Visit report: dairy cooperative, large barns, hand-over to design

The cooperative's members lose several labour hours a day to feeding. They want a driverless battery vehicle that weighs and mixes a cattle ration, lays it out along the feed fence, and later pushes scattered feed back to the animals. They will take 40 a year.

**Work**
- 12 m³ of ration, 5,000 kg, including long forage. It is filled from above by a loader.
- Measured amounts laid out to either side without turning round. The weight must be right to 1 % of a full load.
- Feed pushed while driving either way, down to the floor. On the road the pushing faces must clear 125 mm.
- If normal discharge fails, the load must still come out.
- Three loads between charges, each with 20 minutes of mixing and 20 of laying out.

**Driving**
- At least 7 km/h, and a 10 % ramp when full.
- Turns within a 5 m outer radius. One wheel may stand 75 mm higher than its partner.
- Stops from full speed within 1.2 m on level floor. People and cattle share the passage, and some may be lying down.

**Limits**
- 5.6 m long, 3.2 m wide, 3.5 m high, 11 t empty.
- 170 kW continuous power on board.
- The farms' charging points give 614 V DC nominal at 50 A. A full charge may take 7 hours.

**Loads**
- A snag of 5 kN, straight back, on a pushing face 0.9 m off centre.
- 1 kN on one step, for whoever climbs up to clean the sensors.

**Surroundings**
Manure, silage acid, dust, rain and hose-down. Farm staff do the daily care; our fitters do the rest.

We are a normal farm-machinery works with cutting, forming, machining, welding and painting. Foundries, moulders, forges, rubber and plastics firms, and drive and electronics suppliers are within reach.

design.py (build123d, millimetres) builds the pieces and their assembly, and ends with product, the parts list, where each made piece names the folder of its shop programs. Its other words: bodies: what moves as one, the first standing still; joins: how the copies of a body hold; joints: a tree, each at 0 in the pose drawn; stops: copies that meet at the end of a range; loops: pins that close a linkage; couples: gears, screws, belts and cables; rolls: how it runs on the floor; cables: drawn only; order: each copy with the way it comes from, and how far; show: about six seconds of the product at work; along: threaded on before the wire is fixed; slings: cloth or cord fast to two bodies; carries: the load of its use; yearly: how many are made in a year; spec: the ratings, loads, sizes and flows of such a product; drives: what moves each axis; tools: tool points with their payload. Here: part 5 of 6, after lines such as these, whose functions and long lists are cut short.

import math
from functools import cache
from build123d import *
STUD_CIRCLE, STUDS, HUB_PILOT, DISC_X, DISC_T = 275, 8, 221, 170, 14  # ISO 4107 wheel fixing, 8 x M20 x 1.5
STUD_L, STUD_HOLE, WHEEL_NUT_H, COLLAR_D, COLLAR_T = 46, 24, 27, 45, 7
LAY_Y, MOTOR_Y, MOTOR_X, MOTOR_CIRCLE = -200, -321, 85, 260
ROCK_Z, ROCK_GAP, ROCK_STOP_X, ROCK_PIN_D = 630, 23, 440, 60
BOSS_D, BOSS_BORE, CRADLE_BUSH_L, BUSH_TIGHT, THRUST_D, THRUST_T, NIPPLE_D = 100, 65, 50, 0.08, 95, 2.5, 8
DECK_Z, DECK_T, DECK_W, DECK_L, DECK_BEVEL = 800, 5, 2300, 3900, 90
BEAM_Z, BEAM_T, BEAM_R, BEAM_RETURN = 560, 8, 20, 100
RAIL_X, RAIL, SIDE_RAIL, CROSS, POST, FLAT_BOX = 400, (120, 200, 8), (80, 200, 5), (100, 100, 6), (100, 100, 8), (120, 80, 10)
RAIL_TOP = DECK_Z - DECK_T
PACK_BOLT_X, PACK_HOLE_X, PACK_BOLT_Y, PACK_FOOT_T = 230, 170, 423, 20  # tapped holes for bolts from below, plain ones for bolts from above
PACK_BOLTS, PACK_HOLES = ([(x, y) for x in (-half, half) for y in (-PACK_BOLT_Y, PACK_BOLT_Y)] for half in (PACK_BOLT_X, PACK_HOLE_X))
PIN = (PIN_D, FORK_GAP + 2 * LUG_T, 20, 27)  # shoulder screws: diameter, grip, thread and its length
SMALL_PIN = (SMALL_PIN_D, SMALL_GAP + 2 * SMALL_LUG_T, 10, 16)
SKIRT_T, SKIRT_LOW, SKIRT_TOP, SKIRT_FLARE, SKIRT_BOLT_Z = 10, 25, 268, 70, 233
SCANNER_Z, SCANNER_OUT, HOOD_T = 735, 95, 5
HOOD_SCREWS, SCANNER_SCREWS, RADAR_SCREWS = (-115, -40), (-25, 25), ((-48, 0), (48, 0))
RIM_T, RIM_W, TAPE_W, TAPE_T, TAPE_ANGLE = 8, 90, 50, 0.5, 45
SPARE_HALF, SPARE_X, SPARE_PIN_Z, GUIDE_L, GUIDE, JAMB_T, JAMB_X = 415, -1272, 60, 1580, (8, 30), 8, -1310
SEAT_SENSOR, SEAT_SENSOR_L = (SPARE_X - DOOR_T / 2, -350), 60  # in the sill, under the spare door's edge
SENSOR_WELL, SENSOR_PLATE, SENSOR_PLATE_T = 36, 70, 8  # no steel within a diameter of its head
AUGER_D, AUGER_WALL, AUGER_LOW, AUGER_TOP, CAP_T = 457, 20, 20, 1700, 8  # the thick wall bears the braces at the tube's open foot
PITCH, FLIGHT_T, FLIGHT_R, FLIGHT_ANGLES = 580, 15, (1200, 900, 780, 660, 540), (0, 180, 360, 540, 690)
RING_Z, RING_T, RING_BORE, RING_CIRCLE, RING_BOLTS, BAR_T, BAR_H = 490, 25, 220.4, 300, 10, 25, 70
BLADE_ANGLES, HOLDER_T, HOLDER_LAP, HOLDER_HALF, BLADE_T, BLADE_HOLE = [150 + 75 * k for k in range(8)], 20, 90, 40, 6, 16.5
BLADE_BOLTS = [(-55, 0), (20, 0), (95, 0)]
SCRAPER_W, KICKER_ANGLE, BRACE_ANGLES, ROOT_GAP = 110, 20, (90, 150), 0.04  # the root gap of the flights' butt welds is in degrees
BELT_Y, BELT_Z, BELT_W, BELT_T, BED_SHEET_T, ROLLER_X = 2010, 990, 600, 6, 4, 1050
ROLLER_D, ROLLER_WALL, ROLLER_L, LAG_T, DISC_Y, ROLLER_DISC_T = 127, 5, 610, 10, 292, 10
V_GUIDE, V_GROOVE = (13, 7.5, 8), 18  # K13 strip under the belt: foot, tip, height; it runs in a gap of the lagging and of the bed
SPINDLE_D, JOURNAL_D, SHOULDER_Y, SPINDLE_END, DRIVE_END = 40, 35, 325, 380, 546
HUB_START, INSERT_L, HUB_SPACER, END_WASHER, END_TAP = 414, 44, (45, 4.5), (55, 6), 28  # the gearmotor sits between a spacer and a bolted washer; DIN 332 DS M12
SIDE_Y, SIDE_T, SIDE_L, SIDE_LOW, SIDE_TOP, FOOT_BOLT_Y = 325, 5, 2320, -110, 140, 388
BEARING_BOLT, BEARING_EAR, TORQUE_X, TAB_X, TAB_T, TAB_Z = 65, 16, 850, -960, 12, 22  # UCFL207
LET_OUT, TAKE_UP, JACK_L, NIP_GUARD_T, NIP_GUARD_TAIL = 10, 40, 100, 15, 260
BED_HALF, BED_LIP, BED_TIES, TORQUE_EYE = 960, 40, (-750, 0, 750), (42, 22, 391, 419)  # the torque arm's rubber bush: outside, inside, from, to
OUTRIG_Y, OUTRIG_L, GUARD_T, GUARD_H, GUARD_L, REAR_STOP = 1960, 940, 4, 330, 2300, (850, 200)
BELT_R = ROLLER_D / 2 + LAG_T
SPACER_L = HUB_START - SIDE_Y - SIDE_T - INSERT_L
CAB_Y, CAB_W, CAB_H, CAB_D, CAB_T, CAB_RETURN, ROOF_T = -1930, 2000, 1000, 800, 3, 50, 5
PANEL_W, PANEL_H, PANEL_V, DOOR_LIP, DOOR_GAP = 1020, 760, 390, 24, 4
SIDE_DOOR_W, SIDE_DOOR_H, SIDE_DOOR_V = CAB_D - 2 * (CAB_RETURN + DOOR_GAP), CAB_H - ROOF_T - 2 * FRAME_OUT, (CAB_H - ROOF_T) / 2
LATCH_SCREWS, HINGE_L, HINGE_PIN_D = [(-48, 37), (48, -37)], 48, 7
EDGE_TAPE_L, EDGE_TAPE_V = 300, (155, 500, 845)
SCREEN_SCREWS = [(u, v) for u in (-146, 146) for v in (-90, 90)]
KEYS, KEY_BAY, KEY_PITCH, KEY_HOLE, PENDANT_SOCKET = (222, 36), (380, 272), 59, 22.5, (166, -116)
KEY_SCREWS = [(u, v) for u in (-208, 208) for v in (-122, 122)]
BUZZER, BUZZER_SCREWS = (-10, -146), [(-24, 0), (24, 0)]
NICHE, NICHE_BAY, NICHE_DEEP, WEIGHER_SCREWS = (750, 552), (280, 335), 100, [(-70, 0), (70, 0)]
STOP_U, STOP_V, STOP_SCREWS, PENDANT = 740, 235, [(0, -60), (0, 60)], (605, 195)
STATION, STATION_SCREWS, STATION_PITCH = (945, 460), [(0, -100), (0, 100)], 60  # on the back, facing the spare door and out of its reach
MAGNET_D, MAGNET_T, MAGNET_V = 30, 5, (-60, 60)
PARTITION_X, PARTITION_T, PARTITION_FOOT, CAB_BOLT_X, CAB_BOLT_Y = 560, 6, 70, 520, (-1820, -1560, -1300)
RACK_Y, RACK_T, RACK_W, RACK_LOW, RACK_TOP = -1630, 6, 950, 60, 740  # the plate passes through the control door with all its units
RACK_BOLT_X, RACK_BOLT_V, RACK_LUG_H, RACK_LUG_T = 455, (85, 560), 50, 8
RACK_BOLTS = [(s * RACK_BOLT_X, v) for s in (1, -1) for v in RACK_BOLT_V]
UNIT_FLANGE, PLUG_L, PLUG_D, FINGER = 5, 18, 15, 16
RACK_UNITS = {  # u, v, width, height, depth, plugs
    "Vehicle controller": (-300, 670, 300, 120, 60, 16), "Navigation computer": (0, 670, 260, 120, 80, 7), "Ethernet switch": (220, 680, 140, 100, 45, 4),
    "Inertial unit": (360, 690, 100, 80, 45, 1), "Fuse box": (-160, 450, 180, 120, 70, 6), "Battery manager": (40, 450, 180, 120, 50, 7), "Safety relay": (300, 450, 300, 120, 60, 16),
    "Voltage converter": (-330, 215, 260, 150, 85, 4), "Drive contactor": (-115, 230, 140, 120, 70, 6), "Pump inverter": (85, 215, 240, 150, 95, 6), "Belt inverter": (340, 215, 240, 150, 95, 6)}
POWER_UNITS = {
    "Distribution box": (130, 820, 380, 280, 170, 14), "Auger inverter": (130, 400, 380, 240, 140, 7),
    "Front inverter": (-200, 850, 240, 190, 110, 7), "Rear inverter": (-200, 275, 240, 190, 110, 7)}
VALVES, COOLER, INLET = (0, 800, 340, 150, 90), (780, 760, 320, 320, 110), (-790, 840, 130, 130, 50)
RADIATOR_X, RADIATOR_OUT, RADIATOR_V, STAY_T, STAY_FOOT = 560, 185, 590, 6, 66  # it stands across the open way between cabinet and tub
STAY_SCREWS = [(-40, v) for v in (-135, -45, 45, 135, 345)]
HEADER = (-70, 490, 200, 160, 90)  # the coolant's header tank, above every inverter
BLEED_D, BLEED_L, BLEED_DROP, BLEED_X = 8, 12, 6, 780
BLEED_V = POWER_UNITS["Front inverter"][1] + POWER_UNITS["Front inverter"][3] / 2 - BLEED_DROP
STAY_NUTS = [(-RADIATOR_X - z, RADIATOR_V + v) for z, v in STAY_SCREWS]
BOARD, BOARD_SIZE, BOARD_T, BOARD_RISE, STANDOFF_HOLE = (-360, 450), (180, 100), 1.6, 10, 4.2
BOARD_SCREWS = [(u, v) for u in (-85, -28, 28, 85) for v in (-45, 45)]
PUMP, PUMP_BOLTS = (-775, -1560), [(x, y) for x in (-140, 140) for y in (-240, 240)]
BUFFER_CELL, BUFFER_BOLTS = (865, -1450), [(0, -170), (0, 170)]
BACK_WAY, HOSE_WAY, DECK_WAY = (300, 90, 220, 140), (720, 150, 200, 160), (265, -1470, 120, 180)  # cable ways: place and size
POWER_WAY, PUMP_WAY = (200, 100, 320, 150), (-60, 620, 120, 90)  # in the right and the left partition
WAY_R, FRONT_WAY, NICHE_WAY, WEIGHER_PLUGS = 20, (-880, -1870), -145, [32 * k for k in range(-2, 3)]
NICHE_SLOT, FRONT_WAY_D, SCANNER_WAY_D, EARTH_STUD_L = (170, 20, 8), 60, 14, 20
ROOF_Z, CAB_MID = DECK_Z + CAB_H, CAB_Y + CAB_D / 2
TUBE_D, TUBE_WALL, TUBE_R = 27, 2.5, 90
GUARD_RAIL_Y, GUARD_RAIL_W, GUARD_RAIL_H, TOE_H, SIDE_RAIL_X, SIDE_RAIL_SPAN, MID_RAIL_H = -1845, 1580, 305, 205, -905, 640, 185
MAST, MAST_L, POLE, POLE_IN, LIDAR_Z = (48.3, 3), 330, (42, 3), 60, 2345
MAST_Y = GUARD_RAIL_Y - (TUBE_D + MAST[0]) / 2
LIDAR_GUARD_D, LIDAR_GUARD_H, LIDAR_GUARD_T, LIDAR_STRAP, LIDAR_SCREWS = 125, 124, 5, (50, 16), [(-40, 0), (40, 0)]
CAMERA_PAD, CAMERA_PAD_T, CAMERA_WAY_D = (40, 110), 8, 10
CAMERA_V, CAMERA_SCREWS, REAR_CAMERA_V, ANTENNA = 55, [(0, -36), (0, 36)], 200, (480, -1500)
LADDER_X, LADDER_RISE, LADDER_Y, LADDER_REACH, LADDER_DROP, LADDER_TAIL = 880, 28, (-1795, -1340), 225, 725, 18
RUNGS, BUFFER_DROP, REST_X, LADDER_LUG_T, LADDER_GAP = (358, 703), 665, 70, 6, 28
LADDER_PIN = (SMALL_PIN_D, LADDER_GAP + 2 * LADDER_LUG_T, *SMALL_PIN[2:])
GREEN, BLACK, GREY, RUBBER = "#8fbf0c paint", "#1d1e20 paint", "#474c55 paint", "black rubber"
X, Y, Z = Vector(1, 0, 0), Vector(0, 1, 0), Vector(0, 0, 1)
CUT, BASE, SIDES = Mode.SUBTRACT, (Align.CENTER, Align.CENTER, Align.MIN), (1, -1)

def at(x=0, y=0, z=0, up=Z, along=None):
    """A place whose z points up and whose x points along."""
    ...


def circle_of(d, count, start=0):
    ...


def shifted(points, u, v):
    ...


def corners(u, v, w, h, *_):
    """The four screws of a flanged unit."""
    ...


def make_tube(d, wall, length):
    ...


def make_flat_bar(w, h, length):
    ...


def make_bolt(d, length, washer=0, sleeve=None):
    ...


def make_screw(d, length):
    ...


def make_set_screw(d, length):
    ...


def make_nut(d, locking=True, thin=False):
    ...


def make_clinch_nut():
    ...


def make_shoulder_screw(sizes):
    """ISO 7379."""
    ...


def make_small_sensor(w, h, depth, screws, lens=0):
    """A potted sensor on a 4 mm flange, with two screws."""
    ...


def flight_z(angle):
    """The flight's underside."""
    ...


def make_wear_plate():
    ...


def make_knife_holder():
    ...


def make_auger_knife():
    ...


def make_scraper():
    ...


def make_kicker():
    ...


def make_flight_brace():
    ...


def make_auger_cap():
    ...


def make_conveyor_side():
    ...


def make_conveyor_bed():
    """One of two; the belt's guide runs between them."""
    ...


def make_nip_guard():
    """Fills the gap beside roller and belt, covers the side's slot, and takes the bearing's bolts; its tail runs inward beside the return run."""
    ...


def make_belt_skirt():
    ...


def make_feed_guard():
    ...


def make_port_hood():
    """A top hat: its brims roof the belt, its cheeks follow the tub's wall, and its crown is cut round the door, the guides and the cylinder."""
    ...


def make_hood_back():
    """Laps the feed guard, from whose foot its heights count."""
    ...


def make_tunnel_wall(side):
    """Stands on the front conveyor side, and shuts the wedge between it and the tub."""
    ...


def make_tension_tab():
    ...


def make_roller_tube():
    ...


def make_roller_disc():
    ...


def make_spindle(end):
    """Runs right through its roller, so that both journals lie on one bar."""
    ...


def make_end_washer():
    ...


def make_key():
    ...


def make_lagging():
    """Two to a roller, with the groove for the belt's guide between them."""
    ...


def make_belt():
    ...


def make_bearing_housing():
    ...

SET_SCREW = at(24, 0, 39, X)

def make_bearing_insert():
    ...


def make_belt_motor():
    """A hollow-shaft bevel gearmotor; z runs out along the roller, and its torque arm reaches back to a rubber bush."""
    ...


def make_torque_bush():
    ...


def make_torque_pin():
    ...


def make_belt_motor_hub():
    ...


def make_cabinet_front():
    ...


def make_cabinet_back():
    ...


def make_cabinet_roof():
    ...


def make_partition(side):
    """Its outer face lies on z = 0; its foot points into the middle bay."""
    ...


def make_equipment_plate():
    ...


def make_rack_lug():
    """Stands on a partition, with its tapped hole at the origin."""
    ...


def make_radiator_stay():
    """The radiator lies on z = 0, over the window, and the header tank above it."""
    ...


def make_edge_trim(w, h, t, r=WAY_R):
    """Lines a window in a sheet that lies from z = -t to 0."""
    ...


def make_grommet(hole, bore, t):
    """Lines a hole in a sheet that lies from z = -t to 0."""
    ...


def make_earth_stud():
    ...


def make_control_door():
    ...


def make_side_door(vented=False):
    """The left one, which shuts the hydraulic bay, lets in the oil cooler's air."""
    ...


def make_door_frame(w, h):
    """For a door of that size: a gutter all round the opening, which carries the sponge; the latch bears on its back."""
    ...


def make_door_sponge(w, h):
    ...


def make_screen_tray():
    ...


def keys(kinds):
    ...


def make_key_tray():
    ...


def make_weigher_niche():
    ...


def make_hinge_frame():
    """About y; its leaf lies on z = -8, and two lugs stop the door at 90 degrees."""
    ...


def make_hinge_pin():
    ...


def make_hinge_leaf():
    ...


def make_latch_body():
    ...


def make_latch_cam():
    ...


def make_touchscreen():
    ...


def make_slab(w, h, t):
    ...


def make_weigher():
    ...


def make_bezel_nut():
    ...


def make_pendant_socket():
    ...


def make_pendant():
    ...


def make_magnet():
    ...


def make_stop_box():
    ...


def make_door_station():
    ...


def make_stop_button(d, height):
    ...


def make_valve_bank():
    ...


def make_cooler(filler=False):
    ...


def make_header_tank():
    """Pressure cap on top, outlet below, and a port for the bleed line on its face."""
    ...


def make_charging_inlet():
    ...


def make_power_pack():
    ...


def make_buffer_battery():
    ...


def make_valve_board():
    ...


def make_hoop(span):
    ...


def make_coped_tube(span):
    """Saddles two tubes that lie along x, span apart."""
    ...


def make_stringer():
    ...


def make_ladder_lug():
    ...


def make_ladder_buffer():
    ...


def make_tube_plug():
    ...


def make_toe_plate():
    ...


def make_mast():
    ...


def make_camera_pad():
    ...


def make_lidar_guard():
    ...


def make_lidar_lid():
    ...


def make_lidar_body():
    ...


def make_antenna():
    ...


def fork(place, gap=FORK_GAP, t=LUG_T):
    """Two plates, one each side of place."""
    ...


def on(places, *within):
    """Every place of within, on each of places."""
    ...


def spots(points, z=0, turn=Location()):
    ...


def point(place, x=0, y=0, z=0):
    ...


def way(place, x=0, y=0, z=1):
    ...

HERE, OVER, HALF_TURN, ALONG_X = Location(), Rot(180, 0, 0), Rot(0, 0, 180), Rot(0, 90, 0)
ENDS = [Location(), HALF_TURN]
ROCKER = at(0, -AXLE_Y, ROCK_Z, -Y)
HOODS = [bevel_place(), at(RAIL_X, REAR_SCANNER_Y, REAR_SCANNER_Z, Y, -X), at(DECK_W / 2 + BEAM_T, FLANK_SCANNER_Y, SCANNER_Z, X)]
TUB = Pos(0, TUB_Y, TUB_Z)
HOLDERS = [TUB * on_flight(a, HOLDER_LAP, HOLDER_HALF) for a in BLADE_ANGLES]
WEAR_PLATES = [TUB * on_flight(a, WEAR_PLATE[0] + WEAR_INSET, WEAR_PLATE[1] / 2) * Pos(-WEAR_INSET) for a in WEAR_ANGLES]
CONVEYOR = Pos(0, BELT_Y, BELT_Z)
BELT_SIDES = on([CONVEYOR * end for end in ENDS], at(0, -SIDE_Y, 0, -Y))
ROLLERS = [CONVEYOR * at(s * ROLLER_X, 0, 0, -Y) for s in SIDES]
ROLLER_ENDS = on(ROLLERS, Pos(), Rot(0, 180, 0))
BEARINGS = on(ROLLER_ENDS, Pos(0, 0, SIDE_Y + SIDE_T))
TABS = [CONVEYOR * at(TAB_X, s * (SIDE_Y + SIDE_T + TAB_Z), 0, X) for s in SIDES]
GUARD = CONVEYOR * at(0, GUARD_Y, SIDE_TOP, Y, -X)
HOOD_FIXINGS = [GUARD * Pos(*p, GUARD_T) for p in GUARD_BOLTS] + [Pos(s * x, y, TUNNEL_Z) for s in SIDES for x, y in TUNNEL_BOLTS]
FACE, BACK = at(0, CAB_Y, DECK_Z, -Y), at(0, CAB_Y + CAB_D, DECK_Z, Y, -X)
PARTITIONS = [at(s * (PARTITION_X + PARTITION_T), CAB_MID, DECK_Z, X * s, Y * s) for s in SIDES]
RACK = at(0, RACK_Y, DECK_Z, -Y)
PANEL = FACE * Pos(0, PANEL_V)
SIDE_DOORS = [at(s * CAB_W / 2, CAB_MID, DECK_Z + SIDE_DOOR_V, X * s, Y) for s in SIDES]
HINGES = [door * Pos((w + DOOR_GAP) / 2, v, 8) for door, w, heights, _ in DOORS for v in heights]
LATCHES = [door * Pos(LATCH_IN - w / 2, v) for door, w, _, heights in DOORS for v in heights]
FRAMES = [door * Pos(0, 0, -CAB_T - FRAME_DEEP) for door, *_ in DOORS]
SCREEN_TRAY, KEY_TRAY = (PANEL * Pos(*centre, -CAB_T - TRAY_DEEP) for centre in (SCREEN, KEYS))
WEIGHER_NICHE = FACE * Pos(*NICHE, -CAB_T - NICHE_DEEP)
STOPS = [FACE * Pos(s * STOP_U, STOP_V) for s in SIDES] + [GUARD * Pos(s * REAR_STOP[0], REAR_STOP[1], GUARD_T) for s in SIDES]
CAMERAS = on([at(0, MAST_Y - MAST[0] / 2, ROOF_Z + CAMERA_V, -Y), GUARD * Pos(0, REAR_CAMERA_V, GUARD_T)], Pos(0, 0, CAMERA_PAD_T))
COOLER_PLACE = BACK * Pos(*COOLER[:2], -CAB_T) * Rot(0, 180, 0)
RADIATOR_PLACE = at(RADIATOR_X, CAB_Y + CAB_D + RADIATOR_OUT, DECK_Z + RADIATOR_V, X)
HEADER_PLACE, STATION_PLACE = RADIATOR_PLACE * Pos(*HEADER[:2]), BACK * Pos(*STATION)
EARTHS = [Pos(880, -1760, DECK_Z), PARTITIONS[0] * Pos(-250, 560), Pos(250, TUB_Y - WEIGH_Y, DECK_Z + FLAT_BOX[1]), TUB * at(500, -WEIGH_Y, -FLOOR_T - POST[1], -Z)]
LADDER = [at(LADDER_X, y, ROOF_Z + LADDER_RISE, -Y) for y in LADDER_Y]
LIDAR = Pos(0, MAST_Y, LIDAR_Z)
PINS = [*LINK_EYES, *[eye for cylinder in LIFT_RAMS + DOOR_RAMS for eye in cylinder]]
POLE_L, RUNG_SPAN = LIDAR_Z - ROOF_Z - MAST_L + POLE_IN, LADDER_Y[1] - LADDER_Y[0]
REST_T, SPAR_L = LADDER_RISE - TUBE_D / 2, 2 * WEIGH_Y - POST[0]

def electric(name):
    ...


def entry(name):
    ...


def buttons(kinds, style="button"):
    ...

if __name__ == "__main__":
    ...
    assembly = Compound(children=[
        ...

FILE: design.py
        *[p * make_wear_plate() for p in WEAR_PLATES],  # Wear plate
        TUB * Pos(0, 0, AUGER_LOW) * make_scraper(),  # Scraper-1
        TUB * Rot(0, 0, KICKER_ANGLE) * at(0, 0, flight_z(KICKER_ANGLE) + FLIGHT_T, -Y) * make_kicker(),  # Kicker-1
        *[TUB * Rot(0, 0, a) * at(0, FLIGHT_T, flight_z(a), -Y) * make_flight_brace() for a in BRACE_ANGLES],  # Flight brace
        *[p * make_knife_holder() for p in HOLDERS],  # Knife holder
        *[p * make_auger_knife() for p in on(HOLDERS, Pos(0, 0, HOLDER_T))],  # Auger knife
        *[p * make_bolt(16, 25) for p in on(HOLDERS, *spots(BLADE_BOLTS, HOLDER_T + BLADE_T))],  # Knife bolt
        *[TUB * p * make_bolt(20, 55) for p in spots(circle_of(RING_CIRCLE, RING_BOLTS, 18), RING_Z + RING_T)],  # Auger bolt
        TUB * Pos(0, 0, AUGER_TOP) * make_auger_cap(),  # Auger cap-1
        TUB * Pos(0, 0, AUGER_TOP + CAP_T) * make_bolt(12, 30),  # Cap bolt-1

        *[p * make_conveyor_side() for p in BELT_SIDES],  # Conveyor side
        *[CONVEYOR * Pos(0, -s * (SIDE_Y + V_GROOVE / 2) / 2, BELT_R - 1) * make_conveyor_bed() for s in SIDES],  # Conveyor bed
        *[CONVEYOR * at(x, 0, BELT_R - 1 - BED_LIP - GUIDE[1] / 2, Y) * make_flat_bar(*GUIDE, 2 * SIDE_Y) for x in BED_TIES],  # Bed tie
        *[CONVEYOR * end * make_belt_skirt() for end in ENDS],  # Belt skirt
        *[CONVEYOR * at(s * TORQUE_X, 0, -BELT_R - BELT_T - 1 - GUIDE[1] / 2, Y) * make_flat_bar(*GUIDE, 2 * SIDE_Y) for s in SIDES],  # Belt scraper
        *[p * make_tension_tab() for p in TABS],  # Tension tab
        *[p * make_bolt(12, JACK_L) for p in on(TABS, Pos(0, 0, JACK_L + 45 - ROLLER_X - TAB_X))],  # Tension bolt
        *[p * OVER * make_nut(12, False) for p in TABS],  # Jam nut
        GUARD * make_feed_guard(),  # Feed guard-1
        HERE * make_tunnel_wall(1),  # Right tunnel wall-1
        HERE * make_tunnel_wall(-1),  # Left tunnel wall-1
        HERE * make_port_hood(),  # Port hood-1
        GUARD * Pos(0, 0, GUARD_T) * make_hood_back(),  # Hood back-1
        *[p * make_clinch_nut() for p in on(HOOD_FIXINGS, Pos(0, 0, -GUARD_T) * OVER)],  # Guard nut
        *[p * make_bolt(6, 12) for p in on(HOOD_FIXINGS, Pos(0, 0, CAB_T))],  # Guard bolt
        *[p * make_roller_tube() for p in ROLLERS],  # Roller tube
        *[p * make_roller_disc() for p in on(ROLLER_ENDS, Pos(0, 0, DISC_Y))],  # Roller disc
        ROLLERS[0] * make_spindle(DRIVE_END),  # Drive spindle-1
        ROLLERS[1] * make_spindle(SPINDLE_END),  # Idler spindle-1
        *[p * make_lagging() for p in ROLLER_ENDS],  # Lagging
        *[p * make_bearing_housing() for p in BEARINGS],  # Bearing housing
        *[p * make_bearing_insert() for p in BEARINGS],  # Bearing insert
        *[p * make_set_screw(6, 6) for p in on(BEARINGS, SET_SCREW * Pos(0, 0, -0.51))],  # Set screw
        *[p * make_bolt(14, 35) for p in on(BEARINGS, *[Pos(0, s * BEARING_BOLT, BEARING_EAR) for s in SIDES])],  # Bearing bolt
        *[CONVEYOR * at(s * ROLLER_X, e * (NIP_GUARD_T / 2 - SIDE_Y), 0, -Y * s, X * s) * make_nip_guard() for s in SIDES for e in SIDES],  # Nip guard
        CONVEYOR * at(up=-Y) * make_belt(),  # Belt-1
        ROLLERS[0] * make_key(),  # Key-1
        ROLLERS[0] * make_belt_motor(),  # Belt motor-1
        ROLLERS[0] * make_belt_motor_hub(),  # Belt motor hub-1
        ROLLERS[0] * Pos(0, 0, HUB_START - SPACER_L) * make_tube(*HUB_SPACER, SPACER_L),  # Hub spacer-1
        ROLLERS[0] * Pos(0, 0, DRIVE_END) * make_end_washer(),  # End washer-1
        ROLLERS[0] * Pos(0, 0, DRIVE_END + END_WASHER[1]) * make_bolt(12, 30),  # Spindle bolt-1
        ROLLERS[0] * Pos(TORQUE_X - ROLLER_X, 0, TORQUE_EYE[2]) * make_torque_bush(),  # Torque bush-1
        ROLLERS[0] * Pos(TORQUE_X - ROLLER_X, 0, SIDE_Y + SIDE_T) * make_torque_pin(),  # Torque pin-1
        CONVEYOR * at(TORQUE_X, -SIDE_Y, 0, Y) * make_bolt(12, 25),  # Torque bolt-1
        *[CONVEYOR * Pos(s * RAIL_X, e * FOOT_BOLT_Y, SIDE_LOW + SIDE_T) * make_bolt(10, 16) for s in SIDES for e in SIDES],  # Conveyor bolt

        FACE * make_cabinet_front(),  # Cabinet front-1
        BACK * make_cabinet_back(),  # Cabinet back-1
        Pos(0, CAB_MID, ROOF_Z - ROOF_T) * make_cabinet_roof(),  # Cabinet roof-1
        PARTITIONS[0] * make_partition(1),  # Right partition-1
        PARTITIONS[1] * make_partition(-1),  # Left partition-1
        RACK * make_equipment_plate(),  # Equipment plate-1
        *[RACK * Pos(u, v, -RACK_T - RACK_LUG_T) * ENDS[u < 0] * make_rack_lug() for u, v in RACK_BOLTS],  # Rack lug
        *[RACK * p * make_bolt(8, 16) for p in spots(RACK_BOLTS)],  # Rack bolt
        *[Pos(s * CAB_BOLT_X, y, RAIL_TOP) * OVER * make_bolt(12, 25) for s in SIDES for y in CAB_BOLT_Y],  # Cabinet bolt
        *[Pos(s * CAB_BOLT_X, y, DECK_Z + PARTITION_T) * make_nut(12, False) for s in SIDES for y in CAB_BOLT_Y],  # Cabinet nut
        BACK * Pos(*HOSE_WAY[:2]) * make_edge_trim(*HOSE_WAY[2:], CAB_T),  # Back trim-1
        PARTITIONS[0] * Pos(*POWER_WAY[:2]) * make_edge_trim(*POWER_WAY[2:], PARTITION_T),  # Low trim-1
        *[Pos(s * DECK_WAY[0], -DECK_WAY[1], DECK_Z) * make_edge_trim(*DECK_WAY[2:], DECK_T) for s in SIDES],  # Deck trim
        entry("Right entry"),  # Right entry-1
        entry("Left entry"),  # Left entry-1
        entry("Deck entry"),  # Deck entry-1
        entry("Bay entry"),  # Bay entry-1
        entry("Niche entry"),  # Niche entry-1
        Pos(*FRONT_WAY, DECK_Z) * make_grommet(FRONT_WAY_D, FRONT_WAY_D - 6, DECK_T),  # Deck grommet-1
        *[p * make_grommet(SCANNER_WAY_D, 8, HOOD_T + BEAM_T) for p in on(HOODS[:2], Pos(0, sum(HOOD_SCREWS) / 2, HOOD_T))],  # Scanner grommet
        BACK * Pos(-BLEED_X, BLEED_V) * make_grommet(SCANNER_WAY_D, BLEED_D, CAB_T),  # Bleed grommet-1
        *[p * make_earth_stud() for p in EARTHS],  # Earth stud
        FRAMES[0] * make_door_frame(PANEL_W, PANEL_H),  # Control frame-1
        *[p * make_door_frame(SIDE_DOOR_W, SIDE_DOOR_H) for p in FRAMES[1:]],  # Side frame
        FRAMES[0] * Pos(0, 0, CAB_T) * make_door_sponge(PANEL_W, PANEL_H),  # Door sponge-1
        *[p * make_door_sponge(SIDE_DOOR_W, SIDE_DOOR_H) for p in on(FRAMES[1:], Pos(0, 0, CAB_T))],  # Side sponge
        WEIGHER_NICHE * make_weigher_niche(),  # Weigher niche-1
        PANEL * make_control_door(),  # Control door-1
        SCREEN_TRAY * make_screen_tray(),  # Screen tray-1
        KEY_TRAY * make_key_tray(),  # Key tray-1
        *[PANEL * p * make_screw(5, 16) for p in spots(shifted(KEY_SCREWS, *KEYS))],  # Tray screw
        *[PANEL * p * make_nut(5) for p in spots(shifted(KEY_SCREWS, *KEYS), -2 * CAB_T, OVER) + spots(shifted(BUZZER_SCREWS, *BUZZER), -CAB_T, OVER)],  # Panel nut
        SIDE_DOORS[0] * make_side_door(),  # Side door-1
        SIDE_DOORS[1] * make_side_door(True),  # Vented door-1
        *[p * make_hinge_frame() for p in HINGES],  # Hinge frame
        *[p * make_hinge_leaf() for p in HINGES],  # Hinge leaf
        *[Pos(p.position + Z * HINGE_L / 2) * make_hinge_pin() for p in HINGES],  # Hinge pin
        *[p * make_latch_body() for p in LATCHES],  # Latch body
        *[p * make_latch_cam() for p in LATCHES],  # Latch cam
        *[p * make_screw(5, 16) for p in on(LATCHES, *spots(LATCH_SCREWS, 3))],  # Latch screw
        *[p * make_nut(5) for p in on(LATCHES, *spots(LATCH_SCREWS, -CAB_T, OVER))],  # Latch nut
        SCREEN_TRAY * Pos(0, 0, CAB_T) * make_touchscreen(),  # Touchscreen-1
        SCREEN_TRAY * Pos(0, 0, CAB_T + 12) * make_slab(249, 187, 1.5),  # Screen glass-1
        *[SCREEN_TRAY * p * make_screw(5, 10) for p in spots(SCREEN_SCREWS, 0, OVER)],  # Screen screw
        *buttons("S", "selector"),  # Selector
        *buttons("M", "main"),  # Main switch
        *buttons("G"),  # Green button
        *buttons("R"),  # Red button
        *buttons("W"),  # White button
        *buttons("B"),  # Blue button
        *buttons("Y"),  # Amber button
        *[KEY_TRAY * p * make_bezel_nut() for p in spots(keys("SBYRGWM"), 0, OVER)],  # Bezel nut
        KEY_TRAY * Pos(*PENDANT_SOCKET, CAB_T) * make_pendant_socket(),  # Pendant socket-1
        KEY_TRAY * Pos(*PENDANT_SOCKET) * OVER * make_nut(12, False, True),  # Socket nut-1
        FACE * Pos(*PENDANT) * make_pendant(),  # Pendant-1
        *[FACE * Pos(*PENDANT) * Pos(0, v) * make_magnet() for v in MAGNET_V],  # Pendant magnet
        PANEL * Pos(*BUZZER) * make_small_sensor(34, 40, 22, tuple(BUZZER_SCREWS), 24),  # Buzzer-1
        *[PANEL * p * make_screw(5, 16) for p in spots(shifted(BUZZER_SCREWS, *BUZZER), 4)],  # Buzzer screw
        WEIGHER_NICHE * Pos(0, 0, CAB_T) * make_weigher(),  # Weigher-1
        *[WEIGHER_NICHE * Pos(0, s * 38, CAB_T + 63) * make_slab(155, 59, 1.5) for s in SIDES],  # Weigher glass
        *[WEIGHER_NICHE * p * make_screw(5, 10) for p in spots(WEIGHER_SCREWS, 0, OVER)],  # Weigher screw
        *[p * make_stop_box() for p in STOPS],  # Stop box
        *[p * make_stop_button(40, 32) for p in on(STOPS, Pos(0, 35, 52))],  # Stop button
        *[p * make_stop_button(44, 16) for p in on(STOPS, Pos(0, -35, 52))],  # Start button
        *[p * make_screw(5, 12) for p in on(STOPS[:2], *spots(STOP_SCREWS, -CAB_T, OVER)) + on(STOPS[2:], *spots(STOP_SCREWS, -GUARD_T, OVER))],  # Stop screw
        STATION_PLACE * make_door_station(),  # Door station-1
        STATION_PLACE * Pos(0, 1.5 * STATION_PITCH, 52) * make_stop_button(40, 32),  # Station stop-1
        *[STATION_PLACE * Pos(0, k * STATION_PITCH, 52) * make_stop_button(34, 16) for k in (0.5, -0.5, -1.5)],  # Station button
        *[STATION_PLACE * p * make_screw(5, 12) for p in spots(STATION_SCREWS, -CAB_T, OVER)],  # Station screw
        FACE * Pos(0, CAB_H - ROOF_T - TAPE_W / 2) * make_slab(1800, TAPE_W, TAPE_T),  # Top tape-1
        *[FACE * Pos(s * (CAB_W - TAPE_W - 4 * CAB_T) / 2, v) * make_slab(TAPE_W, EDGE_TAPE_L, TAPE_T) for s in SIDES for v in EDGE_TAPE_V],  # Edge tape
        electric("Vehicle controller"),  # Vehicle controller-1
        electric("Navigation computer"),  # Navigation computer-1
        electric("Ethernet switch"),  # Ethernet switch-1
        electric("Inertial unit"),  # Inertial unit-1
        electric("Fuse box"),  # Fuse box-1
        electric("Safety relay"),  # Safety relay-1
        electric("Battery manager"),  # Battery manager-1
        electric("Voltage converter"),  # Voltage converter-1
        electric("Drive contactor"),  # Drive contactor-1
        electric("Pump inverter"),  # Pump inverter-1
        electric("Belt inverter"),  # Belt inverter-1
        electric("Distribution box"),  # Distribution box-1
        electric("Auger inverter"),  # Auger inverter-1
        electric("Front inverter"),  # Front inverter-1
        electric("Rear inverter"),  # Rear inverter-1
        *[RACK * p * make_screw(6, 12) for unit in RACK_UNITS.values() for p in spots(corners(*unit), UNIT_FLANGE)],  # Rack screw
        *[PARTITIONS[0] * p * make_screw(6, 12) for unit in POWER_UNITS.values() for p in spots(corners(*unit), UNIT_FLANGE)],  # Inverter screw
        RACK * Pos(*BOARD, BOARD_RISE) * make_valve_board(),  # Valve board-1
        *[RACK * p * make_tube(STANDOFF_HOLE, 0.6, BOARD_RISE + RACK_T) for p in spots(shifted(BOARD_SCREWS, *BOARD), -RACK_T)],  # Standoff
        *[RACK * p * make_screw(3, 8) for p in spots(shifted(BOARD_SCREWS, *BOARD), BOARD_RISE + BOARD_T)],  # Board screw
        PARTITIONS[1] * Pos(*VALVES[:2]) * make_valve_bank(),  # Valve bank-1
        *[PARTITIONS[1] * p * make_screw(6, 12) for p in spots(corners(*VALVES), UNIT_FLANGE)],  # Valve screw
        COOLER_PLACE * make_cooler(),  # Cooler-1
        RADIATOR_PLACE * make_cooler(True),  # Radiator-1
        HEADER_PLACE * make_header_tank(),  # Header tank-1
        *[RADIATOR_PLACE * p * make_screw(6, 12) for p in spots(corners(*HEADER), UNIT_FLANGE)],  # Header screw
        RADIATOR_PLACE * make_radiator_stay(),  # Radiator stay-1
        *[RADIATOR_PLACE * at(STAY_T - RADIATOR_OUT, v, z, X) * make_screw(6, 16) for z, v in STAY_SCREWS],  # Stay screw
        *[p * make_screw(6, 12) for p in on([COOLER_PLACE, RADIATOR_PLACE], *spots(corners(0, 0, *COOLER[2:]), UNIT_FLANGE))],  # Cooler screw
        BACK * Pos(*INLET[:2]) * make_charging_inlet(),  # Charging inlet-1
        *[BACK * p * make_screw(6, 12) for p in spots(corners(*INLET), UNIT_FLANGE)],  # Inlet screw
        *[BACK * p * make_clinch_nut() for p in spots(corners(*COOLER)) + spots(STAY_NUTS + corners(*INLET), -CAB_T, OVER)],  # Back nut
        Pos(*PUMP, DECK_Z) * make_power_pack(),  # Power pack-1
        Pos(*BUFFER_CELL, DECK_Z) * make_buffer_battery(),  # Buffer battery-1
        *[p * make_bolt(12, 25) for p in spots(shifted(PUMP_BOLTS, *PUMP) + shifted(BUFFER_BOLTS, *BUFFER_CELL), RAIL_TOP, OVER)],  # Deck bolt

        at(0, GUARD_RAIL_Y, ROOF_Z, -Y) * make_hoop(GUARD_RAIL_W),  # Front rail-1
        at(0, GUARD_RAIL_Y, ROOF_Z, -Y) * make_toe_plate(),  # Toe plate-1
        at(SIDE_RAIL_X, CAB_MID, ROOF_Z, X) * make_hoop(SIDE_RAIL_SPAN),  # End rail-1
        at(SIDE_RAIL_X, CAB_MID, ROOF_Z + MID_RAIL_H, Y, Z) * make_coped_tube(SIDE_RAIL_SPAN),  # Mid rail-1
        Pos(0, MAST_Y, ROOF_Z) * make_mast(),  # Mast-1
        LIDAR * Pos(0, 0, -POLE_L) * make_tube(*POLE, POLE_L),  # Mast pole-1
        LIDAR * make_lidar_guard(),  # Lidar guard-1
        LIDAR * Pos(0, 0, LIDAR_GUARD_H - LIDAR_GUARD_T) * make_lidar_lid(),  # Lidar lid-1
        LIDAR * Pos(0, 0, LIDAR_GUARD_T) * make_lidar_body(),  # Lidar-1
        LIDAR * Pos(0, 0, LIDAR_GUARD_T + 26) * make_tube(104, 6, 54),  # Lidar window-1
        *[LIDAR * p * make_screw(5, 12) for p in spots(LIDAR_SCREWS, 0, OVER)],  # Lidar screw
        *[p * make_camera_pad() for p in on(CAMERAS, Pos(0, 0, -CAMERA_PAD_T))],  # Camera pad
        CAMERAS[0] * OVER * make_tube(CAMERA_WAY_D + 0.04, 1.5, CAMERA_PAD_T + MAST[1] + 1),  # Camera grommet-1
        *[p * make_small_sensor(40, 52, 34, tuple(CAMERA_SCREWS), 28) for p in CAMERAS],  # Camera
        *[p * make_screw(5, 10) for p in on(CAMERAS, *spots(CAMERA_SCREWS, 4))],  # Camera screw
        *[Pos(s * ANTENNA[0], ANTENNA[1], ROOF_Z) * make_antenna() for s in SIDES],  # Antenna
        *[Pos(s * ANTENNA[0], ANTENNA[1], ROOF_Z - ROOF_T) * OVER * make_bolt(10, 20) for s in SIDES],  # Antenna bolt
        *[p * make_ladder_lug() for pivot in LADDER for p in fork(pivot, LADDER_GAP, LADDER_LUG_T)],  # Ladder lug
        *[p * make_stringer() for p in LADDER],  # Stringer
        *[LADDER[1] * at(LADDER_REACH, -drop, RUNG_SPAN / 2, Z, Y) * make_coped_tube(RUNG_SPAN) for drop in RUNGS],  # Rung
        *[p * make_shoulder_screw(LADDER_PIN) for p in on(LADDER, Pos(0, 0, LADDER_PIN[1] / 2))],  # Ladder pin
        *[p * make_nut(LADDER_PIN[2]) for p in on(LADDER, Pos(0, 0, -LADDER_PIN[1] / 2) * OVER)],  # Ladder nut
        *[p * make_tube_plug() for p in on(LADDER, at(-LADDER_TAIL, up=-X), at(LADDER_REACH, -LADDER_DROP, 0, -Y))],  # Tube plug
        *[p * make_ladder_buffer() for p in on(LADDER, at(LADDER_REACH - TUBE_D / 2, -BUFFER_DROP, 0, -X))],  # Ladder buffer
        *[p * make_bolt(8, 40) for p in on(LADDER, at(LADDER_REACH + TUBE_D / 2, -BUFFER_DROP, 0, X))],  # Buffer bolt
        *[Pos(LADDER_X + s * REST_X, y, ROOF_Z) * make_slab(40, 40, REST_T) for s in SIDES for y in LADDER_Y],  # Ladder rest
    ])


# ---------------------------------------------------------------- pieces

S235, S355, WEAR, ZINC, STEEL = "mild steel S235", "structural steel S355", "wear steel 450 HB", "zinc steel", "steel"
PLASTIC, CAST, ALLOY = "black plastic", "#33363a paint", "aluminium"


def made(material, finish, *names):
    return {name: {"folder": name.lower().replace(" ", "_"), "material": material, "finish": finish} for name in names}


def bought(what, material=STEEL, **parts):
    """The parts of one bought unit: name=(finish, grams, threads...)."""
    return {name.replace("_", " "): {"bought": what, "material": material, "finish": finish, "grams": grams, **({"threads": sum(threads, [])} if threads else {})}
            for name, (finish, grams, *threads) in parts.items()}


def standard(what, *names):
    return {name: {"bought": what, "finish": ZINC} for name in names}


def thread(d, pitch, places, depth, male=False):
    """From each place down its z."""
    return [{"male": male, "d": d, "pitch": pitch, "from": point(p), "to": point(p, 0, 0, -depth)} for p in places]


BEZEL = thread(22, 1.5, [HERE], 16, True)
PIECES = {
    **made(S355, BLACK, "Main rail", "Side rail", "Rail stub", "Rail cap", "Arch beam", "Cross member", "Outrigger", "End beam", "Pivot bearer", "Bearer rib", "Axle post", "Axle pad", "Motor bed", "Weigh beam", "Weigh pad", "Weigh foot", "Foot base", "Conveyor arm",
           "Cradle cheek", "Cradle boss", "Lift back", "Lift cheek", "Lift lug", "Lift foot", "Lift pad", "Link", "Plate lug", "Lift arm", "Bulkhead", "Plate shelf", "Push plate", "Tow plate", "Tow eye", "Tow rib"),
    **made(S235, BLACK, "Battery tray", "Front deck", "Rear deck", "Side deck", "Contact plate", "Scanner hood", "Scanner hanger", "Roller tube", "Roller disc", "Radiator stay"), **made(S235, ZINC, "Foot shim", "Hub spacer", "End washer"),
    **made(S355, GREEN, "Tub floor", "Seat ring", "Tub beam", "Tub spar", "Weigh hanger", "Weigh socket", "Tub front", "Tub rear", "Right gore", "Left gore", "Rim", "Door jamb", "Door header",
           "Spare guide", "Spare keeper", "Wall doubler", "Spare door", "Metering door", "Metering guide", "Metering keeper", "Door rib", "Metering lug", "Spare lug", "Knife cheek", "Actuator lug", "Tank plate"),
    **made(S355, GREY, "Auger tube", "Auger ring", "Lifting bar", "Kicker", "Flight brace", "Knife holder", "Auger cap"),
    **made(S355, GREY, "First flight", "Second flight", "Third flight", "Top flight"),
    **made(WEAR, GREEN, "Counter knife"), **made(WEAR, GREY, "Scraper", "Wear plate"),
    **made(S235, GREEN, "Curtain rail", "Conveyor side", "Conveyor bed", "Bed tie", "Belt skirt", "Belt scraper", "Nip guard", "Tension tab", "Feed guard", "Port hood", "Hood back", "Right tunnel wall", "Left tunnel wall",
           "Cabinet front", "Cabinet back", "Cabinet roof", "Right partition", "Left partition",
           "Equipment plate", "Rack lug", "Control frame", "Side frame", "Weigher niche", "Side door", "Vented door", "Front rail", "Toe plate", "End rail", "Mid rail", "Mast", "Mast pole", "Camera pad", "Lidar guard", "Lidar lid", "Ladder lug", "Stringer", "Rung"),
    **made(S235, GREY, "Control door", "Screen tray", "Key tray"),
    **made(S355, STEEL, "Drive spindle", "Idler spindle"), **made(S355, ZINC, "Pin flag"), **made("steel C45", "chrome", "Cradle pin"),
    "Sensor plate": {"folder": "sensor_plate", "material": S355, "finish": GREEN, "threads": thread(12, 1, [Pos(0, 0, SENSOR_PLATE_T)], SENSOR_PLATE_T)},
    **made("rubber NR", RUBBER, "Skirt", "Pack pad", "Lagging"),
    **made("fabric", "#747b80 fabric", "Cover"),
    **made("FR4", "green", "Valve board"),

    **bought("steering drive axle 10 t: differential gearbox 8:1, planetary hubs 6:1, steering cylinder 70/40, kingpin angle sensor",
             Axle_housing=(CAST, 225000, thread(12, 1.75, [at(MOTOR_X, MOTOR_Y + u, v, X) for u, v in circle_of(MOTOR_CIRCLE, 4, 45)], 20)), Differential=(STEEL, 28000), Layshaft=(STEEL, 8000),
             Input_pinion=(STEEL, 2200), Steering_rod=("chrome", 8500), Track_rod=(CAST, 1100), Knuckle=(CAST, 38000), Kingpin=(STEEL, 900), Angle_sensor=(PLASTIC, 550), Half_shaft=(STEEL, 6000),
             Sun_shaft=(STEEL, 3400), Hub_bearing=(STEEL, 1900), Hub_seal=(RUBBER, 350), Hub=(CAST, 36000, thread(20, 1.5, [at(DISC_X + STUD_L, u, v, X) for u, v in circle_of(STUD_CIRCLE, STUDS)], STUD_L, True))),
    **bought("air-cooled permanent-magnet traction motor 614 V 40 kW 2800 rpm with resolver and spring-applied brake 24 V 200 N m", Traction_stator=(ALLOY, 62000), Traction_rotor=(STEEL, 26000), Parking_brake=(CAST, 5000)),
    **bought("solid tyre 250-15 on rim 7.00-15", Wheel_rim=("#b9bcbf paint", 34000)), **bought("solid tyre 250-15 on rim 7.00-15", "rubber NR", Tyre=(RUBBER, 76000)),
    **bought("wheel nut M20x1.5 with captive flat collar, DIN 74361 H, class 10", Wheel_nut=(ZINC, 135, thread(20, 1.5, [Pos(0, 0, WHEEL_NUT_H)], WHEEL_NUT_H))),
    **bought("LFP battery pack 153.6 V 300 Ah, 300 A (600 for 30 s), sealed IP67, with cell monitor, thermistors, fuse and service disconnect", Battery_pack=("#f47b2a paint", 325000, thread(12, 1.75, spots(PACK_BOLTS, PACK_FOOT_T), PACK_FOOT_T))),
    **bought("charging contact block 750 V 100 A with four copper bars: plus, minus, earth and pilot", "PA6-GF30", Contact_block=(PLASTIC, 1300)),
    **bought("graphite-filled flanged bronze bush 60x65x50", "phosphor bronze", Cradle_bush=("bronze", 310)), **bought("graphite-filled bronze bush 25x28x27", "phosphor bronze", Link_bush=("bronze", 29)),
    **bought("shoulder screw ISO 7379 25x60, 12.9, hardened and ground", "alloy steel 42CrMo4", Pin=(ZINC, 420, thread(20, 2.5, [Pos(0, 0, -PIN[1])], PIN[3], True))),
    **bought("shoulder screw ISO 7379 12x30, 12.9, hardened and ground", "alloy steel 42CrMo4", Small_pin=(ZINC, 50, thread(10, 1.5, [Pos(0, 0, -SMALL_PIN[1])], SMALL_PIN[3], True))),
    **bought("shoulder screw ISO 7379 12x40, 12.9, hardened and ground", "alloy steel 42CrMo4", Ladder_pin=(ZINC, 58, thread(10, 1.5, [Pos(0, 0, -LADDER_PIN[1])], LADDER_PIN[3], True))),
    **bought("ribbed tube plug 27", "LDPE", Tube_plug=(PLASTIC, 4)),  # its ribs, 0.5 over the bore, are drawn pressed flat
    **bought("edge trim, cut to length", "rubber EPDM", Back_trim=(RUBBER, 40), Low_trim=(RUBBER, 55), Deck_trim=(RUBBER, 35)),
    **bought("split cable entry plate 220 x 140, IP65, with strain relief", "rubber EPDM", Right_entry=(RUBBER, 380), Left_entry=(RUBBER, 400)),
    **bought("split cable entry plate 120 x 180, IP65, with strain relief", "rubber EPDM", Deck_entry=(RUBBER, 330)),
    **bought("split cable entry plate 120 x 90, IP65, with strain relief", "rubber EPDM", Bay_entry=(RUBBER, 180)),
    **bought("split cable entry plate 170 x 20, IP65, with strain relief", "rubber EPDM", Niche_entry=(RUBBER, 60)),
    **bought("split grommet 60", "rubber EPDM", Deck_grommet=(RUBBER, 8)), **bought("push-in grommet 14", "rubber EPDM", Scanner_grommet=(RUBBER, 3), Bleed_grommet=(RUBBER, 2)), **bought("sleeve grommet 10", "rubber EPDM", Camera_grommet=(RUBBER, 1)),
    **bought("curtain strip 200 x 3, cut to length", "PVC", Curtain_strip=("clear", 760)), **bought("thick washer DIN 7349 M16", Foot_washer=(ZINC, 48)),
    **bought("self-adhesive sponge strip 15 x 6", "EPDM foam", Door_sponge=(RUBBER, 50), Side_sponge=(RUBBER, 47)), **bought("spacer sleeve 13x20x5", Pad_sleeve=(ZINC, 7)),
    **bought("earthing weld stud M8 with toothed washer and nut", "stainless steel 304", Earth_stud=("stainless steel", 28)),
    **bought("hydraulic cylinder 50/28 x 170, 160 bar, with load-holding valve and position sensor", Lift_barrel=(BLACK, 3600), Lift_rod=("chrome", 1900)),
    **bought("hydraulic cylinder 55/35 x 750, 160 bar, with load-holding valve and position sensor", Door_barrel=(GREEN, 9500), Door_rod=("chrome", 7400)),
    **bought("linear screw actuator 24 V 6 kN x 70, self-locking, with limit switches and CAN driver", Actuator_motor=(PLASTIC, 2600), Actuator_tube=(ALLOY, 800), Actuator_rod=("blackened steel", 900)),
    **bought("hazard tape 107 x 2850", "PVC", Hazard_tape=("#d9821a plastic", 180)),
    **bought("inductive safety switch M12x1 24 V, two channels, IP69", "stainless steel 304", Seat_sensor=("stainless steel", 35, thread(12, 1, [HERE], SEAT_SENSOR_L - 12, True))),
    **bought("plastic spacer 13x35x18", "PA6", Sensor_collar=(PLASTIC, 17)), **bought("grease nipple DIN 71412 A M8x1", Grease_nipple=(ZINC, 4, thread(NIPPLE_D, 1, [HERE], 5.5, True))),
    **bought("safety laser scanner 24 V 4 W, 275 degrees", "PC", Scanner_head=(PLASTIC, 350, thread(5, 0.8, [Pos(u, 0) for u in SCANNER_SCREWS], 10)), Scanner_base=("#f2b318 plastic", 600)),
    **bought("safety radar 60 GHz 24 V 3 W, PL d, range 5 m, field 120 x 120 degrees, bus in and out, IP67", "PBT-GF30", Radar=(PLASTIC, 160)), **bought("camera 24 V 3 W IP67", ALLOY, Camera=(BLACK, 140)), **bought("buzzer 24 V 1 W IP67", "ABS", Buzzer=(PLASTIC, 45)),
    **bought("weigh bar load cell 63 mm, 5 t, IP68", Weigh_bar=("stainless steel", 5400)),
    **bought("gear oil expansion tank 3 l with sight glass and breather", Oil_tank=(BLACK, 4500)),
    **bought("right-angle planetary gearbox 16:1, 25 kN m (38 at peak), grooved input stub, for a vertical mixer", Gearbox_housing=(CAST, 195000), Gearbox_input=(STEEL, 4000), Gearbox_bearing=(STEEL, 5200), Gearbox_seal=(RUBBER, 500),
             Gearbox_output=(STEEL, 135000, thread(20, 2.5, spots(circle_of(RING_CIRCLE, RING_BOLTS, 18), RING_Z), 40))),
    **bought("telescopic drive shaft 45 mm 20-spline, 2600 N m, with two universal joints, clamp-bolt yokes and shear bolt 10.9", Drive_shaft=("#e8b714 paint", 11500), Shaft_slider=("#e8b714 paint", 8500)),
    **bought("liquid-cooled permanent-magnet motor 614 V 75 kW 1500 rpm with resolver and planetary gearbox 3.125:1", Auger_stator=("#2a56a5 paint", 235000), Auger_rotor=(STEEL, 90000), Planet_carrier=(STEEL, 15000)),
    **bought("mixer knife, tungsten coated, 52 HRC, bevelled and serrated", Auger_knife=("blackened steel", 1250)),
    **bought("flange bearing UCFL207, sealed", Bearing_housing=(CAST, 850), Bearing_insert=(STEEL, 480, thread(6, 1, [SET_SCREW], 6.5))),
    **bought("conveyor belt EP 250, 600 x 6, 4645 inside, with V-guide K13 and hinge lacing", "rubber NR", Belt=(RUBBER, 20500)), **bought("parallel key DIN 6885 10x8x70", Key=(STEEL, 42)),
    **bought("geared motor 400 V 4 kW, 10:1, with hollow shaft and torque arm", Belt_motor_hub=(STEEL, 5500),
             Belt_motor=("#2a56a5 paint", 51000), Torque_pin=(ZINC, 650, thread(12, 1.75, [OVER], 30))),
    **bought("geared motor 400 V 4 kW, 10:1, with hollow shaft and torque arm", "rubber NR", Torque_bush=(RUBBER, 35)),
    **bought("weld-on hinge 48 mm with loose pin and 90 degree stop", "stainless steel 304", Hinge_frame=("stainless steel", 55), Hinge_leaf=("stainless steel", 25), Hinge_pin=("stainless steel", 16)),
    **bought("recessed quarter-turn latch 120 x 90 with detent", "stainless steel 304", Latch_body=("stainless steel", 380), Latch_cam=("stainless steel", 130)),
    **bought("touchscreen 12 inch 24 V 15 W", "PC-ABS", Touchscreen=("#6c7076 plastic", 2200, thread(5, 0.8, spots(SCREEN_SCREWS, 0, OVER), 10))), **bought("touchscreen 12 inch 24 V 15 W", "glass", Screen_glass=("#d5e6fa plastic", 170)),
    **bought("weighing indicator 24 V 8 W", "PC-ABS", Weigher=("#c9c53c plastic", 1700, thread(5, 0.8, spots(WEIGHER_SCREWS, 0, OVER), 10))), **bought("weighing indicator 24 V 8 W", "glass", Weigher_glass=("#dfeafa plastic", 35)),
    **bought("selector switch 22 mm 24 V", "PA6", Selector=(PLASTIC, 45, BEZEL)), **bought("padlockable main switch 22 mm 24 V 32 A", "PA6", Main_switch=("#b3201c plastic", 140, BEZEL)),
    **{name: piece for colour, shade in (("Green", "#2fae7c"), ("Red", "#c8372d"), ("White", "#e6e6e6"), ("Blue", "#3f7fd6"), ("Amber", "#efb12c"))
       for name, piece in bought(f"push button 22 mm 24 V, {colour.lower()}, lit, with bus adapter", "PA6", **{f"{colour}_button": (f"{shade} plastic", 35, BEZEL)}).items()},
    **bought("bezel nut M22x1.5", "PA6", Bezel_nut=(PLASTIC, 3, thread(22, 1.5, [Pos(0, 0, 7)], 7))),
    **bought("panel socket M12x1 with its plug, 12 poles", "brass C360", Pendant_socket=("nickel", 30, thread(12, 1, [HERE], 10, True))),
    **bought("joystick pendant 24 V with two-channel stop and enabling buttons", "PA6", Pendant=(PLASTIC, 620)), "Pendant magnet": {"bought": f"MAGNET {MAGNET_D}x{MAGNET_T}"},
    **bought("emergency stop station 24 V with start button, IP66", "PC", Stop_box=("#f2c018 plastic", 260, thread(5, 0.8, spots(STOP_SCREWS, 0, OVER), 10)), Stop_button=("#d3211c plastic", 40), Start_button=("#35e6a0 plastic", 30)),
    **bought("enabling station 24 V with two-channel stop and three-position enabling buttons, and keys to open and shut, IP66", "PC",
             Door_station=("#f2c018 plastic", 420, thread(5, 0.8, spots(STATION_SCREWS, 0, OVER), 10)), Station_stop=("#d3211c plastic", 40), Station_button=(PLASTIC, 30)),
    **bought("reflective tape 50 x 1950", "PET", Rim_tape=("#d5302a plastic", 60)), **bought("reflective tape 50 x 1800", "PET", Top_tape=("#d5302a plastic", 55)), **bought("reflective tape 50 x 300", "PET", Edge_tape=("#d5302a plastic", 9)),
    **bought("vehicle controller 24 V 15 W, CAN", ALLOY, Vehicle_controller=(BLACK, 1300)), **bought("navigation computer 24 V 45 W with satellite receiver", ALLOY, Navigation_computer=(GREY, 3400)),
    **bought("Ethernet switch 24 V 5 W", ALLOY, Ethernet_switch=(GREY, 550)), **bought("inertial measuring unit 24 V 2 W", ALLOY, Inertial_unit=("#b3201c paint", 280)),
    **bought("fuse box 24 V 125 A with main relay", "PA6", Fuse_box=(PLASTIC, 900)), **bought("contactor box 24 V 50 A, two contactors in series with mirror contacts", "PA6", Drive_contactor=(PLASTIC, 950)),
    **bought("programmable safety relay 24 V 6 W, two channels", "PA6", Safety_relay=("#f2c018 plastic", 900)), **bought("battery manager 24 V 10 W with insulation monitor", ALLOY, Battery_manager=(BLACK, 900)),
    **bought("converter 614 V to 24 V 3.5 kW", ALLOY, Voltage_converter=(ALLOY, 5200)), **bought("liquid-cooled inverter 614 V 7.5 kW 20 A", ALLOY, Pump_inverter=(ALLOY, 4600)), **bought("liquid-cooled inverter 614 V 4 kW 12 A", ALLOY, Belt_inverter=(ALLOY, 4200)),
    **bought("distribution box 750 V 400 A (630 for 30 s) with fuses, precharge and contactors", ALLOY, Distribution_box=(ALLOY, 19000)), **bought("liquid-cooled inverter 614 V 75 kW 240 A peak with safe torque off", ALLOY, Auger_inverter=(ALLOY, 17000)),
    **bought("liquid-cooled inverter 614 V 40 kW 160 A peak with safe torque off and brake output", ALLOY, Front_inverter=(ALLOY, 8500), Rear_inverter=(ALLOY, 8500)),
    **bought("proportional valve bank, six sections, 24 V 1.2 A coils with sprung hand overrides, 210 bar, 60 bar port reliefs on the closing side of both doors", Valve_bank=("blackened steel", 24000)), **bought("oil cooler with fan 24 V 90 W", ALLOY, Cooler=(BLACK, 6500)),
    **bought("coolant radiator 8 kW with fan and pump 24 V 200 W, 13 l/min at 1.2 bar", ALLOY, Radiator=(BLACK, 7500)),
    **bought("coolant header tank 2 l with 1 bar pressure cap and level marks", "PP", Header_tank=("white plastic", 450)),
    **bought("charging inlet 750 V 63 A with cap and drive interlock", "PA6", Charging_inlet=(PLASTIC, 850)),
    **bought("hydraulic power pack 400 V 7.5 kW, 25 l/min at 160 bar, 30 l tank, filter, relief valve and hand pump 8 cm3 a stroke", Power_pack=("#2a56a5 paint", 107500, thread(12, 1.75, spots(PUMP_BOLTS, 20), 20))),
    **bought("sealed lead battery 24 V 40 Ah with fuse", "ABS", Buffer_battery=(PLASTIC, 26000, thread(12, 1.75, spots(BUFFER_BOLTS, 20), 20))),
    **bought("lidar, 16 beams, 24 V 12 W", ALLOY, Lidar=(GREY, 750, thread(5, 0.8, spots(LIDAR_SCREWS, 0, OVER), 10))), **bought("lidar, 16 beams, 24 V 12 W", "PC", Lidar_window=("#3fb8c9 plastic", 120)),
    **bought("satellite antenna 5 V", "ASA", Antenna=("white plastic", 450, thread(10, 1.5, [OVER], 20))),
    **bought("rubber buffer 34 x 88, M8", "rubber NR", Ladder_buffer=("#d9822b rubber", 90, thread(8, 1.25, [OVER], 16))), **bought("self-adhesive rubber pad 40 x 40", "rubber NR", Ladder_rest=(RUBBER, 28)),
    **bought("hexagon bolt M12x25 with captive washer 28", Beam_bolt=(ZINC, 48, thread(12, 1.75, [HERE], 25, True))),
    **bought("hexagon bolt M10x20 with captive washer 34 and sleeve 14x10", Skirt_bolt=(ZINC, 44, thread(10, 1.5, [Pos(0, 0, -SKIRT_T)], 10, True))),
    **bought("hexagon bolt M8x10 with captive washer 30", Curtain_bolt=(ZINC, 21, thread(8, 1.25, [HERE], 10, True))),
    **bought("hexagon bolt M5x10 with captive washer 15", Cover_screw=("blackened steel", 5, thread(5, 0.8, [HERE], 10, True))),
    **bought("hexagon bolt M6x10 with captive washer 22", Cover_bolt=(ZINC, 11, thread(6, 1, [HERE], 10, True))),
    **standard("ISO4017 M20x55", "Auger bolt"), **standard("ISO4017 M16x25", "Knife bolt"),  # these two in class 10.9
    **standard("ISO4017 M20x50", "Axle bolt"), **standard("ISO4017 M20x45", "Gearbox bolt"),

    **standard("ISO4017 M16x110", "Weigh bolt"), **standard("ISO4017 M16x90", "Yoke bolt"), **standard("ISO4017 M16x35", "Lift bolt"), **standard("ISO4017 M16x50", "Foot bolt"), **standard("ISO4017 M16x40", "Motor bolt", "Tow bolt"), **standard("ISO4017 M14x35", "Bearing bolt"),
    **standard("ISO4017 M12x100", "Tension bolt"), **standard("ISO4017 M12x45", "Upper pack bolt"), **standard("ISO4017 M12x30", "Pack bolt", "Traction bolt", "Cap bolt", "Flag bolt", "Spindle bolt"),
    **standard("ISO4017 M10x25", "Flag screw"), **standard("ISO4017 M6x12", "Guard bolt"),
    **standard("ISO4017 M12x25", "Torque bolt", "Cabinet bolt", "Deck bolt"), **standard("ISO4017 M10x16", "Conveyor bolt"), **standard("ISO4017 M10x20", "Antenna bolt", "Keeper bolt"),
    **standard("ISO4017 M10x30", "Jamb bolt"), **standard("ISO4017 M8x40", "Buffer bolt"), **standard("ISO4017 M8x16", "Rack bolt"), **standard("ISO4017 M8x14", "Tank bolt"),
    **standard("ISO7040 M20", "Pin nut"), **standard("ISO7040 M10", "Small pin nut", "Ladder nut"), **standard("ISO7040 M16", "Weigh nut", "Yoke nut"),
    **standard("ISO4032 M12", "Jam nut"), **standard("ISO4035 M12x1", "Socket nut", "Sensor nut"), **standard("ISO7040 M5", "Panel nut", "Latch nut"),
    **{name: {"bought": "ISO4032 M12", "finish": STEEL} for name in ("Cabinet nut", "Pack nut")},  # DIN 929 weld nuts
    **standard("ISO4762 M6x12", "Contact screw", "Hood screw", "Rack screw", "Inverter screw", "Valve screw", "Cooler screw", "Header screw", "Inlet screw"), **standard("ISO4762 M6x16", "Stay screw"), **standard("CLINCH M6", "Back nut", "Guard nut"),
    **standard("ISO4762 M5x12", "Scanner screw", "Stop screw", "Station screw", "Lidar screw"), **standard("ISO4762 M5x10", "Camera screw", "Radar screw", "Screen screw", "Weigher screw"),
    **standard("ISO4762 M5x16", "Tray screw", "Latch screw", "Buzzer screw"), **standard("ISO4762 M3x8", "Board screw"), **standard("ISO4026 M6x6", "Set screw"), **standard("STANDOFF M3x16", "Standoff"),
}


# ---------------------------------------------------------------- bodies, joints and drives

def n(name, size=1, run=0):
    """The run-th set of size copies of a piece."""
    return [f"{name}-{size * run + k + 1}" for k in range(size)]


def c(name, index=0):
    return f"{name}-{index + 1}"


def firsts(*names):
    return [c(name) for name in names]


def pinned(index, kind="Pin"):
    return [c(kind, index), c(f"{kind} nut", index)]


def each(kind, first, second):
    return [[a, b, kind] for a in first for b in second]


def paired(kind, first, second):
    """Shares second out evenly over first."""
    return [[first[k * len(first) // len(second)], b, kind] for k, b in enumerate(second)]


BODIES, JOINTS, LOOPS, COUPLES, STOPS_AT, DRIVES, SLINGS = {"frame": []}, [], [], [], [], [], []


def joint(name, kind, parent, copies, place, axis=(0, 0, 1), **more):
    """A joint, and the body of the same name that it moves."""
    BODIES[name] = copies
    JOINTS.append({"name": name, "type": kind, "on": parent, "moves": name, "at": point(place), "axis": way(place, *axis), **more})


def loop(first, second, place):
    LOOPS.append({"between": [first, second], "at": point(place), "axis": way(place)})


def geared(follows, drive, ratio, *between):
    COUPLES.append({"follows": follows, "drive": drive, "ratio": ratio, "between": list(between), "unit": True})


def cylinder(name, parent, place, copies, fixed, low, high, force, speed):
    """A driven slide along the x of place, which ends where the piston meets the barrel. Its force is that on the rod side at the relief valve's 160 bar, or at the actuator's current limit."""
    joint(name, "slide", parent, copies, place, (-1, 0, 0), range=[low, high])
    STOPS_AT.extend({"joint": name, "at": end, "between": [copies[0], fixed]} for end in (low, high))
    DRIVES.append({"joint": name, "by": [fixed, copies[0]], "rated": force, "peak": force, "speed": speed, "brake": True})


def axle_unit(e):
    return [copy for name, size in (("Axle housing", 1), ("Differential", 1), ("Layshaft", 1), ("Input pinion", 1), ("Steering rod", 1), ("Track rod", 2), ("Knuckle", 2), ("Kingpin", 4),
                                    ("Angle sensor", 1), ("Half shaft", 2), ("Sun shaft", 2), ("Hub bearing", 4), ("Hub seal", 2), ("Hub", 2)) for copy in n(name, size, e)]


ROCK = round(math.degrees(math.asin(ROCK_GAP / ROCK_STOP_X)), 1)
ROCKING = firsts("Axle housing", "Angle sensor", "Cradle boss", "Grease nipple", "Traction stator", "Parking brake") + n("Cradle cheek", 2) + n("Cradle bush", 2) + n("Axle pad", 2) + n("Axle bolt", 8) + n("Traction bolt", 4)
joint("axle rock", "hinge", "frame", ROCKING, ROCKER, range=[-ROCK, ROCK], holds_by="load")  # the ground rocks it
STOPS_AT += [{"joint": "axle rock", "at": s * ROCK, "between": [c("Cradle cheek"), c("Main rail", k)]} for k, s in enumerate(SIDES)]
WHEELS = []
